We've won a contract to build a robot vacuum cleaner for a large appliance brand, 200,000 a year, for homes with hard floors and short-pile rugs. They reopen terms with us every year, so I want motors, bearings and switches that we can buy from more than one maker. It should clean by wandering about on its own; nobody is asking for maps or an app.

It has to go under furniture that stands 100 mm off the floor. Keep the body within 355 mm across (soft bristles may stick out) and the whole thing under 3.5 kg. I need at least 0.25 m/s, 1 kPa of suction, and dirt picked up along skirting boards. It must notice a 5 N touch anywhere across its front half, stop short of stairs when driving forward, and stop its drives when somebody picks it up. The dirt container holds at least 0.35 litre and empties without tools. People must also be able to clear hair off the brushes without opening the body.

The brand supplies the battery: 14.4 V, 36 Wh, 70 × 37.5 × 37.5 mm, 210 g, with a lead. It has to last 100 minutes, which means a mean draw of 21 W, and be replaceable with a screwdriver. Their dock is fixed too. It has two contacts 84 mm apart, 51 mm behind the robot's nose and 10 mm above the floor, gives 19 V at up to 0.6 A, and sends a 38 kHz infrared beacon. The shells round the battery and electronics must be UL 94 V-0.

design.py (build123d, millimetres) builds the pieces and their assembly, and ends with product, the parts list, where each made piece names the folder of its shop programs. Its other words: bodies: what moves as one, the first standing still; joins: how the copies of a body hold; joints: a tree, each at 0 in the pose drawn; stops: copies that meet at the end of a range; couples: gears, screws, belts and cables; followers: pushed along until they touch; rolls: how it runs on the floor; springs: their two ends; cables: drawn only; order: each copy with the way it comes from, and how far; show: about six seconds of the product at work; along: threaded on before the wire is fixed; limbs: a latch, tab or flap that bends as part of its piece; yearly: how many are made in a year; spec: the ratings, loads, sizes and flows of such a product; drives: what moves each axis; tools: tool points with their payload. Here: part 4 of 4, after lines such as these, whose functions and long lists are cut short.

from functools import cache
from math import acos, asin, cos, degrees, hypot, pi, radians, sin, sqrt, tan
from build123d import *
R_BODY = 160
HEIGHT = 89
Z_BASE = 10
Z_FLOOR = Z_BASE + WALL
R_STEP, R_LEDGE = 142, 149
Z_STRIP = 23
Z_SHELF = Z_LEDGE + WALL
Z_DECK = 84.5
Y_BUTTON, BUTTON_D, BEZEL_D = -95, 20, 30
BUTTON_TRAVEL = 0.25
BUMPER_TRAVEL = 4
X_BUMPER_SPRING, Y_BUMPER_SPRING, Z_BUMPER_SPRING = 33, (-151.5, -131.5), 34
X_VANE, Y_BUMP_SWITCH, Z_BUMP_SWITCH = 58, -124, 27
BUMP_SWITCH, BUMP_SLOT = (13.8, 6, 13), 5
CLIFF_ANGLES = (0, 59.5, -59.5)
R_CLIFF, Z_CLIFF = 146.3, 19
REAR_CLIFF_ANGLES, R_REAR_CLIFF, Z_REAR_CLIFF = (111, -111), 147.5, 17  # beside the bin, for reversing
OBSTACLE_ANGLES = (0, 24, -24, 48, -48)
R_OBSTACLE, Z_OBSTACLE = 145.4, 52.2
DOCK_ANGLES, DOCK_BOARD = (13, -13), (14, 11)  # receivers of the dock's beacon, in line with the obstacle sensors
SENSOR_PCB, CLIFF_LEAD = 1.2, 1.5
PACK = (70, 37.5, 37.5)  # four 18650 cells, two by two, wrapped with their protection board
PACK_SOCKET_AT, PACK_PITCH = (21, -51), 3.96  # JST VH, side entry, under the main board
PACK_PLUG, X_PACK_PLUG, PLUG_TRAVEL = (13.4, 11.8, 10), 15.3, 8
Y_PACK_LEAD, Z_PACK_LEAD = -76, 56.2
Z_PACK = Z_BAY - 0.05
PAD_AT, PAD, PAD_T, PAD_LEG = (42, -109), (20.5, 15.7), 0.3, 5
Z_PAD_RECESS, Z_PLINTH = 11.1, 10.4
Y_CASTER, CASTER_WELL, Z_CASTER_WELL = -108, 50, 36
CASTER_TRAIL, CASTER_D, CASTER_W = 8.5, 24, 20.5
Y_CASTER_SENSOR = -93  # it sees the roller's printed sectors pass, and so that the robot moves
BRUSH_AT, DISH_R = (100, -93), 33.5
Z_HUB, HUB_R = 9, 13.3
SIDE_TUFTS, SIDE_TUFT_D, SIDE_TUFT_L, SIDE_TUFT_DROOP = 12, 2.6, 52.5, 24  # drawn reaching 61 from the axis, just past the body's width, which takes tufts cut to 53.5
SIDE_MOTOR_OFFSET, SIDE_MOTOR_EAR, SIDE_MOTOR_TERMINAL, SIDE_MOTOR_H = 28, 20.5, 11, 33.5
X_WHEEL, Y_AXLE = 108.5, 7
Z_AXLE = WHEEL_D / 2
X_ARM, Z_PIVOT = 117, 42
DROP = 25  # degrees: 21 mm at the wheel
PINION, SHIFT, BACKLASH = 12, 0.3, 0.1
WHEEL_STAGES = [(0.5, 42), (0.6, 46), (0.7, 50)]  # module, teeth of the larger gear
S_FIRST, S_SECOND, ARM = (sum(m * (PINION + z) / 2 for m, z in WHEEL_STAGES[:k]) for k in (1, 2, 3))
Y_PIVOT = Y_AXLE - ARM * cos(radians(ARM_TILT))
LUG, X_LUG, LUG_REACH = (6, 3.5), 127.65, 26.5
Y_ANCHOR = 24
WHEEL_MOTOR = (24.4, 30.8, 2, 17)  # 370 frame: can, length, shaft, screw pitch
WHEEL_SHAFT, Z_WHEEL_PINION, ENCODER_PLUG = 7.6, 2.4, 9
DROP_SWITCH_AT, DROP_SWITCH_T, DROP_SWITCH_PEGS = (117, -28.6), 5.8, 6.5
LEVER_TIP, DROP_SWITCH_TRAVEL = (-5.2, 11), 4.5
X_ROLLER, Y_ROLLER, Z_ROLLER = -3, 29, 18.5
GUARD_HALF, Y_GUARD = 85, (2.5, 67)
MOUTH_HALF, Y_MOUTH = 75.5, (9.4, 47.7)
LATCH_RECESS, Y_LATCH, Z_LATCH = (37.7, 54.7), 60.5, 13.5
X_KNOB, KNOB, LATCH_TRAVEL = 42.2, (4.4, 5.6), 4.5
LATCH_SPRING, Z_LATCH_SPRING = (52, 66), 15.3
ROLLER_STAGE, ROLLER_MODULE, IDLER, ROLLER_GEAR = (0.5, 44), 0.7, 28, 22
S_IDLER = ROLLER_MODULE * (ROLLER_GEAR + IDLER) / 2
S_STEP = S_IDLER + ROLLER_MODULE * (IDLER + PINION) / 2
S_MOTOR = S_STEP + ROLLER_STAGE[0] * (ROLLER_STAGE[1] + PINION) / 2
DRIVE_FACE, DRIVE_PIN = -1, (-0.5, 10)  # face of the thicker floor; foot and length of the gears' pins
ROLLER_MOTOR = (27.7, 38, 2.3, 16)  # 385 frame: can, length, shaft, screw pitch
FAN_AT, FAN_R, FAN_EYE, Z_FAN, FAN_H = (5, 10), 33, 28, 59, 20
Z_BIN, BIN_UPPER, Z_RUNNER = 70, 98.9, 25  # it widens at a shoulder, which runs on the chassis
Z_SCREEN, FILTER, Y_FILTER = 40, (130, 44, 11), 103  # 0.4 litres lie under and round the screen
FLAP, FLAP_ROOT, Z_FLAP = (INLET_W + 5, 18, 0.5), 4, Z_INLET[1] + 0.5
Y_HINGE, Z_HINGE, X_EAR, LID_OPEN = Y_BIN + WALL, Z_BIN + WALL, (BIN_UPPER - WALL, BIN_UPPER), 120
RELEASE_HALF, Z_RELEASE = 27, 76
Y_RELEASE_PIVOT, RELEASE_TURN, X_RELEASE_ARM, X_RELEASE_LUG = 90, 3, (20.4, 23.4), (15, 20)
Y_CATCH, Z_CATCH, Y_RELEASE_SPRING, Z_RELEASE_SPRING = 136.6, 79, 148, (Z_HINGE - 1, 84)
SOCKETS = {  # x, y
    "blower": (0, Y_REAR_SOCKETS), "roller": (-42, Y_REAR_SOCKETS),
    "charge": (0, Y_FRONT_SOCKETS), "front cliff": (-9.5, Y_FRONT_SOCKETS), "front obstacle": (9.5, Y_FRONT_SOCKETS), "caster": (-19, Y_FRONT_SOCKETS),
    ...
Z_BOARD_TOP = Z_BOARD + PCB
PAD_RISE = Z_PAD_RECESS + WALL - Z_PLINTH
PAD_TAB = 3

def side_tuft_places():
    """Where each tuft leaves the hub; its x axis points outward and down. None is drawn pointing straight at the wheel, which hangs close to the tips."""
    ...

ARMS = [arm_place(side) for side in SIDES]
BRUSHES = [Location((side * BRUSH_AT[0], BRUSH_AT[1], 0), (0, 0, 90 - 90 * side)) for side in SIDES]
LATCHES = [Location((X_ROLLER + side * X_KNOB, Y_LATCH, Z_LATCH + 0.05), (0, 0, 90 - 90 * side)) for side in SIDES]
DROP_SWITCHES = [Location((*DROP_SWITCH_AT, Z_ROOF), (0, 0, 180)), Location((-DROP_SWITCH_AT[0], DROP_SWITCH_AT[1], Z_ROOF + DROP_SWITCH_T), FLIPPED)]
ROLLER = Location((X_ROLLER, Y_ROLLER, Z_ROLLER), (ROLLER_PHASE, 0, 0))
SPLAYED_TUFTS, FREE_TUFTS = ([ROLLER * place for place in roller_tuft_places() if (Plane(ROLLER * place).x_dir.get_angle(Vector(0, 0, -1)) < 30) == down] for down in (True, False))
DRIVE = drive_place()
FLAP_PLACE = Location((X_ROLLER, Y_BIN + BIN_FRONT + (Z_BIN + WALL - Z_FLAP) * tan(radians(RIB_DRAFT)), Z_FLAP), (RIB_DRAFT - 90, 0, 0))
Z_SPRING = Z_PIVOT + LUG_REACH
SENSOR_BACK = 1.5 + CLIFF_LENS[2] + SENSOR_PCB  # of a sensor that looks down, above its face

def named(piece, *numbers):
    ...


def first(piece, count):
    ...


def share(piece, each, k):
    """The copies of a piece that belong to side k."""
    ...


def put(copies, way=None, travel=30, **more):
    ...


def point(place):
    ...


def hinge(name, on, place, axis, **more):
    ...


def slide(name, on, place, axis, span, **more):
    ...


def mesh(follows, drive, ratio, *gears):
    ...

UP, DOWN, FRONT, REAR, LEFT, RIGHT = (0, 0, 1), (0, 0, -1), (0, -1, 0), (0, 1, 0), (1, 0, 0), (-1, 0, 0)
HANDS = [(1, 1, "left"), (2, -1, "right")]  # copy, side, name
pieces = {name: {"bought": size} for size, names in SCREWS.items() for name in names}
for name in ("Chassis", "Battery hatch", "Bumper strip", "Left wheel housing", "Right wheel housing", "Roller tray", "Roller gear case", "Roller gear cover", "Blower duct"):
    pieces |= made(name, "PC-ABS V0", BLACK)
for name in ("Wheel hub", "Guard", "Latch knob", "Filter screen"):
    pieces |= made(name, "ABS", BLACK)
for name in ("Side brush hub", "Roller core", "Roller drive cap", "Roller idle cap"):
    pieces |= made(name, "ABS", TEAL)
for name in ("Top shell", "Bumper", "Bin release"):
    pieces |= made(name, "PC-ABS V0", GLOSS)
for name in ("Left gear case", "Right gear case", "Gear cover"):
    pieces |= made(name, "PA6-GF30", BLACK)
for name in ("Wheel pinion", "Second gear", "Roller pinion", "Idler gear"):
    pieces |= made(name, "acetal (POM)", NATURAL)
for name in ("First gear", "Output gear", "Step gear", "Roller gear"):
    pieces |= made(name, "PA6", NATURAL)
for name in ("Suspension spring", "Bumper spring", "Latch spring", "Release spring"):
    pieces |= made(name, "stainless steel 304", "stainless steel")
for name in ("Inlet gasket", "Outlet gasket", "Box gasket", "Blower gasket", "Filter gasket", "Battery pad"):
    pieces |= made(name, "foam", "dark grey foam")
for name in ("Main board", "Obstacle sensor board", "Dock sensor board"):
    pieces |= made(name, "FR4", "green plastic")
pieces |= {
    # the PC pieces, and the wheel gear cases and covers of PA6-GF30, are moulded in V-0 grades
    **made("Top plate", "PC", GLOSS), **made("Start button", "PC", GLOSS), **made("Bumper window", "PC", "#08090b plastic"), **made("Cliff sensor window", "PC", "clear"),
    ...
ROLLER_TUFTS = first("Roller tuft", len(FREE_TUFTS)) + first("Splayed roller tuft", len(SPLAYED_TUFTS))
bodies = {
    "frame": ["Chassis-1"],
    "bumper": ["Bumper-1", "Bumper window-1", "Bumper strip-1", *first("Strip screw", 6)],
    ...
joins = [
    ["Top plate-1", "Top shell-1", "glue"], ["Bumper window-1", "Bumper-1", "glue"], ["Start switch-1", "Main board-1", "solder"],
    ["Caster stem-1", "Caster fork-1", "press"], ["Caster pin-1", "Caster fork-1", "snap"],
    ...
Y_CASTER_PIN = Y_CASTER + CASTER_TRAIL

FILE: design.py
joints = [
    # pushed on one side, the bumper swings 1.25 degrees about the far peg instead: the near vane goes 3.3 and trips its sensor, the far one 0.7
    slide("bumper", "frame", (0, -R_LEDGE, Z_STRIP), REAR, [0, BUMPER_TRAVEL]),
    slide("button", "frame", (0, Y_BUTTON, Z_DECK), DOWN, [0, BUTTON_TRAVEL], holds_by=["Start switch plunger-1", "Start switch-1"]),
    hinge("caster swivel", "frame", (0, Y_CASTER, Z_CASTER_WELL + 6), UP),
    hinge("caster roller", "caster swivel", (0, Y_CASTER_PIN, CASTER_D / 2), LEFT),
    hinge("roller", "frame", point(ROLLER), LEFT),
    hinge("idler", "frame", point(DRIVE * Pos(S_IDLER, 0, 4)), LEFT),
    hinge("step gear", "frame", point(DRIVE * Pos(S_STEP, 0, 4)), LEFT),
    hinge("roller rotor", "frame", point(DRIVE * Pos(S_MOTOR, 0, 0)), LEFT),
    hinge("fan", "frame", (*FAN_AT, Z_FAN + 15), UP),
    slide("bin", "frame", (0, Y_FILTER, Z_BIN), REAR, [0, 95], comes_out=True, after={"bin release": RELEASE_TURN}, holds_by=["Bin release-1", "Top shell-1"]),
    hinge("bin lid", "bin", (0, Y_HINGE, Z_HINGE), LEFT, range=[0, LID_OPEN], after={"bin release": RELEASE_TURN, "bin": 95}, holds_by=["Lid seal-1", "Bin-1"]),
    hinge("bin release", "bin lid", (0, Y_RELEASE_PIVOT, Z_RELEASE), RIGHT, range=[0, RELEASE_TURN]),
]
stops = [
    {"joint": "bumper", "at": 0, "between": ["Bumper strip-1", "Chassis-1"]}, {"joint": "bumper", "at": BUMPER_TRAVEL, "between": ["Bumper-1", "Chassis-1"]},
    {"joint": "bin lid", "at": LID_OPEN, "between": ["Bin lid-1", "Bin-1"]},
    *[{"joint": "bin release", "at": angle, "between": ["Bin release-1", "Bin lid-1"]} for angle in (0, RELEASE_TURN)],
]
couples = [
    mesh("idler", "roller", ROLLER_GEAR / IDLER, "Idler gear-1", "Roller gear-1"),
    mesh("step gear", "idler", IDLER / PINION, "Step gear-1", "Idler gear-1"),
    mesh("roller rotor", "step gear", ROLLER_STAGE[1] / PINION, "Roller pinion-1", "Step gear-1"),
]
drives = [
    {"joint": "roller", "by": ["Roller motor-1", "Roller motor rotor-1"], "rated": 0.045, "peak": 0.15, "speed": 7200},
    {"joint": "fan", "by": ["Blower-1", "Blower impeller-1"], "rated": 0.005, "peak": 0.01, "speed": 90000},
]
springs = [{"copy": "Release spring-1", "from": ["bin lid", [0, Y_RELEASE_SPRING, Z_RELEASE_SPRING[0]]], "to": ["bin release", [0, Y_RELEASE_SPRING, Z_RELEASE_SPRING[1]]]}]
followers, wheel_modules, side_brushes = [], [], []

for k, side, hand in HANDS:
    arm, wheel, brush, latch, plunger = (f"{hand} {word}" for word in ("suspension", "wheel", "brush", "latch", "drop plunger"))
    rotor, gear_1, gear_2 = (f"{hand} {word}" for word in ("rotor", "first gear", "second gear"))
    case, housing = f"{hand.title()} gear case-1", f"{hand.title()} wheel housing-1"
    pins, tufts = share("Gear pin", 2, k), share("Side brush tuft", SIDE_TUFTS, k)
    outboard, inboard, frame = (side, 0, 0), (-side, 0, 0), ARMS[k - 1]
    bodies |= {
        arm: [case, f"Gear cover-{k}", f"Wheel motor-{k}", *named("Axle bush", k, k + 2), *pins, *share("Gear cover screw", 3, k), *share("Wheel motor screw", 2, k)],
        wheel: [f"Wheel hub-{k}", f"Tyre-{k}", f"Axle-{k}", f"Output gear-{k}"],
        rotor: [f"Wheel motor rotor-{k}", f"Wheel pinion-{k}"], gear_1: [f"First gear-{k}"], gear_2: [f"Second gear-{k}"],
        brush: [f"Side brush hub-{k}", f"Side gearmotor output-{k}", f"Side brush screw-{k}", *tufts],
        latch: [f"Latch bolt-{k}", f"Latch knob-{k}", f"Latch screw-{k}"], plunger: [f"Drop switch plunger-{k}"],
    }
    joins += [
        [f"Axle bush-{k}", case, "press"], [f"Axle bush-{k + 2}", f"Gear cover-{k}", "press"], *[[pin, case, "press"] for pin in pins],
        [f"Output gear-{k}", f"Axle-{k}", "press"], [f"Wheel hub-{k}", f"Axle-{k}", "press"],
        [f"Tyre-{k}", f"Wheel hub-{k}", "overmould"],
        [f"Roller gear pin-{k}", "Roller gear case-1", "press"], [f"Guard wire-{k}", "Guard-1", "glue"], [f"Lid pin-{k}", "Bin-1", "press"], [f"Lid pin-{k + 2}", "Bin release-1", "press"],
        *[[tuft, f"Side brush hub-{k}", "press"] for tuft in tufts],  # with anchor wires too
        [f"Charging pad-{k}", "Chassis-1", "stake"],  # its two legs are folded over
        [f"Wheel pinion-{k}", f"Wheel motor rotor-{k}", "press"],  # on a knurled shaft
    ]
    joints += [
        hinge(arm, "frame", point(frame), RIGHT, range=[0, DROP], lifted=True),
        hinge(wheel, arm, (side * X_WHEEL, Y_AXLE, Z_AXLE), LEFT),
        hinge(gear_2, arm, point(frame * Pos(S_SECOND, 0, 7)), LEFT), hinge(gear_1, arm, point(frame * Pos(S_FIRST, 0, 7)), LEFT), hinge(rotor, arm, point(frame), LEFT),
        hinge(brush, "frame", (side * BRUSH_AT[0], BRUSH_AT[1], Z_SHELF + 4), (0, 0, -side)),
        slide(latch, "frame", point(LATCHES[k - 1]), outboard, [0, LATCH_TRAVEL]),
        slide(plunger, "frame", point(DROP_SWITCHES[k - 1] * Pos(LEVER_TIP[0], 4, DROP_SWITCH_T / 2)), REAR, [0, DROP_SWITCH_TRAVEL]),
    ]
    stops += [{"joint": arm, "at": angle, "between": [case, housing]} for angle in (0, DROP)]
    stops += [{"joint": latch, "at": travel, "between": [f"Latch knob-{k}", "Guard-1"]} for travel in (0, LATCH_TRAVEL)]
    followers += [{"joint": plunger, "between": [f"Drop switch plunger-{k}", case], "toward": -1}]
    couples += [
        mesh(gear_2, wheel, WHEEL_STAGES[2][1] / PINION, f"Second gear-{k}", f"Output gear-{k}"),
        mesh(gear_1, gear_2, WHEEL_STAGES[1][1] / PINION, f"First gear-{k}", f"Second gear-{k}"),
        mesh(rotor, gear_1, WHEEL_STAGES[0][1] / PINION, f"Wheel pinion-{k}", f"First gear-{k}"),
    ]
    drives += [
        {"joint": wheel, "by": [f"Wheel motor-{k}", f"Wheel motor rotor-{k}"], "rated": 0.2, "peak": 0.6, "speed": 500},
        {"joint": brush, "by": [f"Side gearmotor-{k}", f"Side gearmotor output-{k}"], "rated": 0.035, "peak": 0.1, "speed": 960},
    ]
    springs += [
        {"copy": f"Suspension spring-{k}", "from": [arm, [side * X_LUG, Y_PIVOT + LUG[0] / 2, Z_SPRING]], "to": ["frame", [side * X_LUG, Y_ANCHOR, Z_SPRING]]},
        {"copy": f"Bumper spring-{k}", "from": ["bumper", [side * X_BUMPER_SPRING, Y_BUMPER_SPRING[0], Z_BUMPER_SPRING]], "to": ["frame", [side * X_BUMPER_SPRING, Y_BUMPER_SPRING[1] - 0.2, Z_BUMPER_SPRING]]},
        {"copy": f"Latch spring-{k}", "from": [latch, [X_ROLLER + side * LATCH_SPRING[0], Y_LATCH, Z_LATCH_SPRING]], "to": ["frame", [X_ROLLER + side * (LATCH_SPRING[1] - 0.05), Y_LATCH, Z_LATCH_SPRING]]},
    ]
    wheel_modules += [
        {"group": f"{hand} axle", "steps": [put(f"Axle-{k}"), put(f"Output gear-{k}", outboard)]},
        {"group": f"{hand} cover", "steps": [put(f"Gear cover-{k}"), put(f"Axle bush-{k + 2}", inboard)]},
        {"group": wheel, "steps": [put(f"Wheel hub-{k}"), put(f"Tyre-{k}", outboard)]},
        {"group": arm, "steps": [
            put(case), put([f"Axle bush-{k}", *pins], outboard), put([f"Wheel motor-{k}", f"Wheel motor rotor-{k}"], inboard, 40), put(share("Wheel motor screw", 2, k), outboard),
            put(f"Wheel pinion-{k}", outboard), put(f"First gear-{k}", outboard), put(f"@{hand} axle", outboard, 40), put(f"Second gear-{k}", outboard),
            put(f"@{hand} cover", outboard), put(share("Gear cover screw", 3, k), outboard), put(f"@{wheel}", inboard, 50)]},
        put(f"@{arm}", UP, 80), put(housing, UP, 50), put(named("Housing screw", k, k + 2, k + 4, k + 6), UP, 40),
        put([f"Drop switch-{k}", f"Drop switch plunger-{k}"], UP), put(f"Suspension spring-{k}", UP),
    ]
    hub = BRUSHES[k - 1] * Pos(0, 0, Z_HUB)
    side_brushes += [
        {"group": brush, "steps": [put(f"Side brush hub-{k}"), *[put(tuft, Plane(hub * place).x_dir, 10) for tuft, place in zip(tufts, side_tuft_places())]]},
        put(f"@{brush}", DOWN), put(f"Side brush screw-{k}", DOWN),
    ]

order = [
    put("Chassis-1"), put(first("Charging pad", 2), DOWN, 15),
    put(first("Cliff sensor window", 6), UP, 50), put(first("Cliff sensor board", 6), UP, 50),
    *[put([f"Side gearmotor-{k}", f"Side gearmotor output-{k}"], UP, 60) for k in (1, 2)], put(first("Side gearmotor screw", 4), UP, 50),
    put(first("Bump sensor", 2), UP, 50), put(first("Bump sensor screw", 2), UP, 50),
    *wheel_modules,
    {"group": "guard", "steps": [
        put("Guard-1"), put("Scraper-1", FRONT, 10), put(first("Guard wire", 2), DOWN), put(first("Latch spring", 2), UP),
        put("Latch bolt-1", RIGHT, 8), put("Latch bolt-2", LEFT, 8), put(first("Latch knob", 2), DOWN), put(first("Latch screw", 2), UP)]},
    put("@guard", (0, 0.5, -0.87), 40, turn={"at": [0, Y_GUARD[0], Z_BASE], "axis": list(RIGHT), "angle": 35}),
    {"group": "roller", "steps": [
        put("Roller core-1"), *[put(tuft, Plane(place).x_dir, 8) for tuft, place in zip(ROLLER_TUFTS, FREE_TUFTS + SPLAYED_TUFTS)],
        put("Roller drive cap-1", RIGHT), put("Roller idle cap-1", LEFT), put("Roller bearing block-1", LEFT), put("Roller pin-1", LEFT)]},
    {"group": "roller cover", "steps": [put("Roller gear cover-1"), put(["Stub bearing outer ring-1", "Stub bearing inner ring-1"], LEFT)]},
    {"group": "roller head", "steps": [
        put("Roller gear case-1"), put(["Hub bearing outer ring-1", "Hub bearing inner ring-1"], RIGHT),
        put(first("Roller gear pin", 2), RIGHT), put(["Roller motor-1", "Roller motor rotor-1"], LEFT), put(first("Roller motor screw", 2), RIGHT),
        put("Roller pinion-1", RIGHT), put("Roller gear-1", RIGHT), put("Idler gear-1", RIGHT), put("Step gear-1", RIGHT), put("@roller cover", RIGHT),
        put("Roller cover screw-1", RIGHT), put("Roller tray-1", LEFT, 60), put(first("Roller gearbox screw", 2), RIGHT), put("Inlet gasket-1", REAR),
        put("@roller", path=[[4.2, 0, 0], [0, 0, -45]])]},
    put("@roller head", UP, 80, aside={copy: [side * LATCH_TRAVEL, 0, 0] for _, side, hand in HANDS for copy in bodies[f"{hand} latch"]}),
    put(first("Tray screw", 4), UP, 60),
    {"group": "duct", "steps": [put("Blower duct-1"), put("Outlet gasket-1", REAR), put("Blower gasket-1", UP)]},
    put("@duct", UP, 40), put(first("Duct screw", 2), UP, 40), put(["Blower-1", "Blower impeller-1"], UP), put(first("Blower screw", 3), UP),
    {"group": "caster wheel", "steps": [put("Caster roller-1"), put("Caster pin-1", LEFT)]},
    {"group": "caster", "steps": [put("Caster fork-1"), put("@caster wheel", DOWN)]},
    put("@caster", DOWN, 40), put("Caster stem-1", UP, 40),
    put(first("Obstacle sensor board", len(OBSTACLE_ANGLES)), UP), put(first("Dock sensor board", len(DOCK_ANGLES)), UP),
    {"group": "board", "steps": [put("Main board-1"), put(["Start switch-1", "Start switch plunger-1"], UP), put("Battery socket-1", DOWN)]},
    put("@board", UP), put(first("Board screw", 4), UP), put(first("Bumper spring", 2), FRONT, 40), put("Start button-1", UP),
    {"group": "screen", "steps": [put("Filter screen-1"), put("Filter mesh-1", DOWN)]},
    {"group": "filter", "steps": [put("Filter-1"), put("Filter gasket-1", DOWN), put("Filter gasket-2", UP)]},
    {"group": "lid", "steps": [
        put("Bin lid-1"), put("Lid seal-1", DOWN, 40), put("Box gasket-1", FRONT), put("Release spring-1", UP), put("Bin release-1", UP), put("Lid pin-3", LEFT, 15), put("Lid pin-4", RIGHT, 15),
        put("@filter", DOWN), put("@screen", DOWN)]},
    {"group": "bin", "steps": [put("Bin-1"), put("Bin flap-1", path=[[0, 12, 0], [0, 0, 60]]), put("@lid", UP, 45), put("Lid pin-1", LEFT), put("Lid pin-2", RIGHT)]},
    put("@bin", REAR, 100),
    put("Top shell-1", UP, 80), put(first("Shell screw", 8), DOWN, 70),
    {"group": "bumper", "steps": [put("Bumper-1"), put("Bumper window-1", FRONT, 150)]},
    put("@bumper", FRONT, 170), put("Bumper strip-1", DOWN), put(first("Strip screw", 6), DOWN),
    {"group": "hatch", "steps": [put("Battery hatch-1"), put("Battery pad-1", UP)]},
    put("Battery plug-1", path=[[-PLUG_TRAVEL, 0, 0], [0, 0, -60]]), put("Battery-1", DOWN, 60), put("@hatch", DOWN), put(first("Hatch screw", 2), DOWN),
    *side_brushes, put("Top plate-1", UP),
]


def lead(d, colour, *corners, first_on="frame"):
    """A cable along straight runs, bent at each corner to a little over three times its diameter."""
    points = [Vector(corner) for corner in corners]
    ways = [(b - a).normalized() for a, b in zip(points, points[1:])]
    through = [(points[0], ways[0])]
    for corner, before, after in zip(points[1:], ways, ways[1:]):
        setback = 3.3 * d * tan(radians(before.get_angle(after)) / 2)
        through += [(corner - before * setback, before), (corner + after * setback, after)]
    through.append((points[-1], ways[-1]))
    rows = [["frame" if k else first_on, [round(v, 2) for v in place], [round(v, 3) for v in way]] for k, (place, way) in enumerate(through)]
    return {"d": d, "finish": f"{colour} plastic", "through": rows}


def plug(name, z, dx=0, dy=0):
    """The last corner of a cable, above its socket, and its end on the main board."""
    x, y = SOCKETS[name]
    return (x + dx, y + dy, z), (x + dx, y + dy, Z_BOARD_TOP)


def riser(name, z, dx=0):
    """From height z, up past the board's front edge and into a socket."""
    x = SOCKETS[name][0] + dx
    return (x, Y_RISER, z), (x, Y_RISER, Z_LANE), *plug(name, Z_LANE, dx)


def round_nose(angle, r, z):
    return r * sin(radians(angle)), -r * cos(radians(angle)), z


# Rails
#   19 V 0.6 A    dock, by the two charging pads and their wires, to a CN3704 charger that needs no controller: 0.08 A into a flat pack, then 0.5 A,
#                 then 16.8 V until the current has fallen to a tenth, and only between 0 and 50 C at the pack's thermistor
#   14.4 V 6.5 A  battery (12 to 16.8 V, protected, with thermistor), by three AWG 20 wires, a 10 A plug, a 7 A fuse, a shunt that measures the whole draw and a MOSFET main switch; 1.5 A on average.
#                 The button closes the switch and the controller holds it: when that lets go or its watchdog resets it, the pack gives 0.1 mA
#   3.3 V 0.2 A   step-down converter on the main board, fed from the main switch or the dock: controller, encoders, sensors, light
# Loads and inputs; each cable ends in its own keyed socket on the main board, and sockets that take the same plug have the same pin-out
#   wheel motors, 2      one DRV8870 bridge each, limited to 1.2 A; two wires, and a four-core ribbon with the Hall encoder's supply and two channels
#   roller motor         one DRV8870 bridge, limited to 2 A; two wires
#   side gearmotors, 2   one low-side MOSFET with shunt and freewheel diode each, 0.5 A at stall; two wires each
#   blower               its own driver, 0.9 A; two wires, and a ribbon for PWM and speed
#   drop switches, 2     inputs; lifting the robot stops all motors; two wires each
#   bump sensors, 2, and dock receivers, 2 (38 kHz, left and right): inputs; three-core ribbon each
#   cliff sensors, 5, caster sensor, 1, and obstacle sensors, 5: pulsed infrared, analogue inputs; three-core ribbon each
#   start button         on the main board; it switches on, stops all drives, and, held, switches off. There is no brake and no emergency stop.
RIBBON, WIRE, PACK_WIRE = 1.2, 1.2, 1.7
Z_LANE, Z_HIGH_LANE, Z_LOW_LANE, Y_RISER = 74, 76.6, 57, -128
POLES = [(1, "red"), (-1, "black")]
MOTOR_LEADS = [(WIRE, "red", -3), (WIRE, "black", -1), (RIBBON, "grey", 2)]  # diameter, colour, place along the plug
Z_CLIFF_LEAD, R_CLIFF_LEAD = Z_CLIFF + SENSOR_BACK, R_CLIFF - CLIFF_LEAD
Y_CASTER_LEAD, Z_CASTER_LANE = Y_CASTER_SENSOR + CLIFF_LEAD, 53
Z_BLOWER_LEAD = Z_FAN + FAN_H + 1.1
cables = [
    *[lead(d, colour, (dx, FAN_AT[1] - 15, Z_BLOWER_LEAD), *plug("blower", Z_BLOWER_LEAD, dx)) for d, colour, dx in MOTOR_LEADS],
    lead(RIBBON, "grey", round_nose(0, R_CLIFF_LEAD, Z_CLIFF_LEAD), round_nose(0, R_CLIFF_LEAD, Z_PIVOT), *riser("front cliff", Z_PIVOT)),
    lead(RIBBON, "grey", round_nose(0, R_OBSTACLE, Z_OBSTACLE), round_nose(0, R_OBSTACLE - 9, Z_OBSTACLE), *riser("front obstacle", Z_OBSTACLE)),
    lead(RIBBON, "grey", (0, Y_CASTER_LEAD, Z_CASTER_WELL + SENSOR_BACK), (0, Y_CASTER_LEAD, Z_CASTER_LANE), (-11, Y_CASTER + 8, Z_CASTER_LANE), (-11, Y_CASTER - 8, Z_CASTER_LANE),
         *riser("caster", Z_CASTER_LANE)),
]
for k, colour in ((-1, "red"), (0, "white"), (1, "black")):  # 110 long, so that the pack lies beside its bay while it is plugged in
    x, y, x_turn, y_plug, z = PACK[0] / 2 + 1.05, Y_PACK_LEAD - 2 * k, -16 - 2 * k, PACK_SOCKET_AT[1] + k * PACK_PITCH, Z_PACK_LEAD
    cables.append(lead(PACK_WIRE, colour, (x, y, Z_PACK - PACK[2] / 2), (x, y, z), (x_turn, y, z), (x_turn, y_plug, z), (X_PACK_PLUG - PACK_PLUG[0], y_plug, z)))
for pole, colour in POLES:
    tab = (pole * (PAD_AT[0] - PAD[0] / 2 + PAD_TAB / 2), PAD_AT[1])
    cables.append(lead(WIRE, colour, (*tab, Z_PLINTH + PAD_RISE + PAD_T), (*tab, Z_LOW_LANE), *riser("charge", Z_LOW_LANE, pole)))
    x, y, z = (DRIVE * Pos(S_MOTOR + pole * (ROLLER_MOTOR[0] / 2 - 3), 0, DRIVE_FACE - ROLLER_MOTOR[1] - 2)).position
    y_up = -26 - 2 * pole
    cables.append(lead(WIRE, colour, (x, y - 1, z), (x, y_up, z), (x, y_up, Z_LANE), *plug("roller", Z_LANE, -pole)))
for k, side, hand in HANDS:
    for d, colour, place in MOTOR_LEADS:
        x, y, z = (ARMS[k - 1] * Pos(side * place, side * ENCODER_PLUG, -WHEEL_MOTOR[1] - 6)).position
        x_up, pin = x - side * 10, side * (place - 2 * (place < 0))
        cables.append(lead(d, colour, (x, y, z), (x_up, y, z), (x_up, y, Z_HIGH_LANE), *plug(f"{hand} wheel", Z_HIGH_LANE, 0, pin), first_on=f"{hand} suspension"))
    dock, front, flank, cliff, rear = side * DOCK_ANGLES[0], side * OBSTACLE_ANGLES[1], side * OBSTACLE_ANGLES[3], side * CLIFF_ANGLES[1], side * REAR_CLIFF_ANGLES[0]
    tower = (side * (X_VANE + (BUMP_SWITCH[0] + BUMP_SLOT) / 4), Y_BUMP_SWITCH)
    cables += [
        lead(RIBBON, "grey", (*tower, Z_BUMP_SWITCH + BUMP_SWITCH[2]), (*tower, Z_LANE), *plug(f"{hand} bump", Z_LANE)),
        lead(RIBBON, "grey", round_nose(dock, R_OBSTACLE, Z_OBSTACLE), round_nose(dock, R_OBSTACLE - 6, Z_OBSTACLE), *riser(f"{hand} dock", Z_OBSTACLE)),
        lead(RIBBON, "grey", round_nose(front, R_OBSTACLE, Z_OBSTACLE), round_nose(front, R_OBSTACLE - 9, Z_OBSTACLE), *riser(f"{hand} front obstacle", Z_OBSTACLE)),
        lead(RIBBON, "grey", round_nose(flank, R_OBSTACLE, Z_OBSTACLE), round_nose(flank, R_OBSTACLE - 9, Z_OBSTACLE), round_nose(flank, R_OBSTACLE - 9, Z_HIGH_LANE), *plug(f"{hand} obstacle", Z_HIGH_LANE)),
        lead(RIBBON, "grey", round_nose(cliff, R_CLIFF_LEAD, Z_CLIFF_LEAD), round_nose(cliff, R_CLIFF_LEAD, Z_HIGH_LANE), *plug(f"{hand} cliff", Z_HIGH_LANE)),
        lead(RIBBON, "grey", round_nose(rear, R_REAR_CLIFF - CLIFF_LEAD, Z_REAR_CLIFF + SENSOR_BACK), round_nose(rear, R_REAR_CLIFF - CLIFF_LEAD, Z_HIGH_LANE),
             *plug(f"{hand} rear cliff", Z_HIGH_LANE)),
    ]
    for pole, colour in POLES:
        terminal = (side * (BRUSH_AT[0] - SIDE_MOTOR_OFFSET), BRUSH_AT[1] + pole * SIDE_MOTOR_TERMINAL)
        cables.append(lead(WIRE, colour, (*terminal, Z_SHELF + SIDE_MOTOR_H), (*terminal, Z_LANE), *plug(f"{hand} brush", Z_LANE, 0, pole)))
        x, y, z = (DROP_SWITCHES[k - 1] * Pos(2.5 + 2.5 * pole, -4.6, DROP_SWITCH_T / 2)).position
        cables.append(lead(WIRE, "blue", (x, y, z), (x, y + 4.5, z), (x, y + 4.5, Z_LANE), *plug(f"{hand} drop", Z_LANE, 0, 2 * pole)))

WORK = {"left brush": 1, "right brush": 1, "roller": 2, "fan": 4}
FLAP_OPEN = 70


def running(turns, **more):
    return {**{joint: 360 * turns * rate for joint, rate in WORK.items()}, **more}


product = {
    "name": "Robotic vacuum cleaner",
    "yearly": 200000,
    "pieces": pieces, "bodies": bodies, "joins": joins, "joints": joints, "stops": stops, "couples": couples, "followers": followers,
    "limbs": [{"name": "flap", "of": "Bin flap-1", "box": [[-FLAP[0], 0, -1], [FLAP[0], FLAP[1] + 1, 1]], "at": point(FLAP_PLACE), "axis": list(LEFT), "range": [0, FLAP_OPEN]}],
    "springs": springs, "drives": drives, "order": order, "cables": cables,
    "rolls": {"along": list(FRONT), "wheels": [["left wheel", "Tyre-1"], ["right wheel", "Tyre-2"], ["caster roller", "Caster roller-1"]]},
    "tools": [{"on": "Bin-1", "at": [0, Y_FILTER, Z_FLOOR], "payload_kg": 0.1}],  # a full bin
    "show": [
        {"move": {"button": BUTTON_TRAVEL}, "seconds": 0.3},
        {"move": running(0.5, button=0, flap=FLAP_OPEN), "seconds": 0.5, "steady": True},
        {"move": running(3, roll=320), "seconds": 2.2, "steady": True},
        {"move": running(3.3, roll=324, bumper=BUMPER_TRAVEL), "seconds": 0.3, "steady": True},
        {"move": running(5, roll=160, bumper=0, **{"caster swivel": 180}), "seconds": 1.5, "steady": True},
        {"move": {"bin release": RELEASE_TURN, "flap": 0}, "seconds": 0.3},
        {"move": {"bin": 95}, "seconds": 0.7},
        {"move": {"bin lid": LID_OPEN}, "seconds": 0.6},
    ],
    "spec": {
        "size": [2 * R_BODY, 2 * R_BODY, HEIGHT], "grams": 3000, "volts": 14.4, "watts": 21, "run_hours": 1.67,
        "flows": [{  # the pressure is a suction
            "of": "air", "bar": 0.01, "open": {"flap": FLAP_OPEN},
            "in": [X_ROLLER, Y_MOUTH[1] - 4, Z_BASE - 2], "out": [FAN_AT[0] + FAN_R + 10, FAN_AT[1] - FAN_R + 12, Z_FAN + FAN_H / 2]}],
    },
}
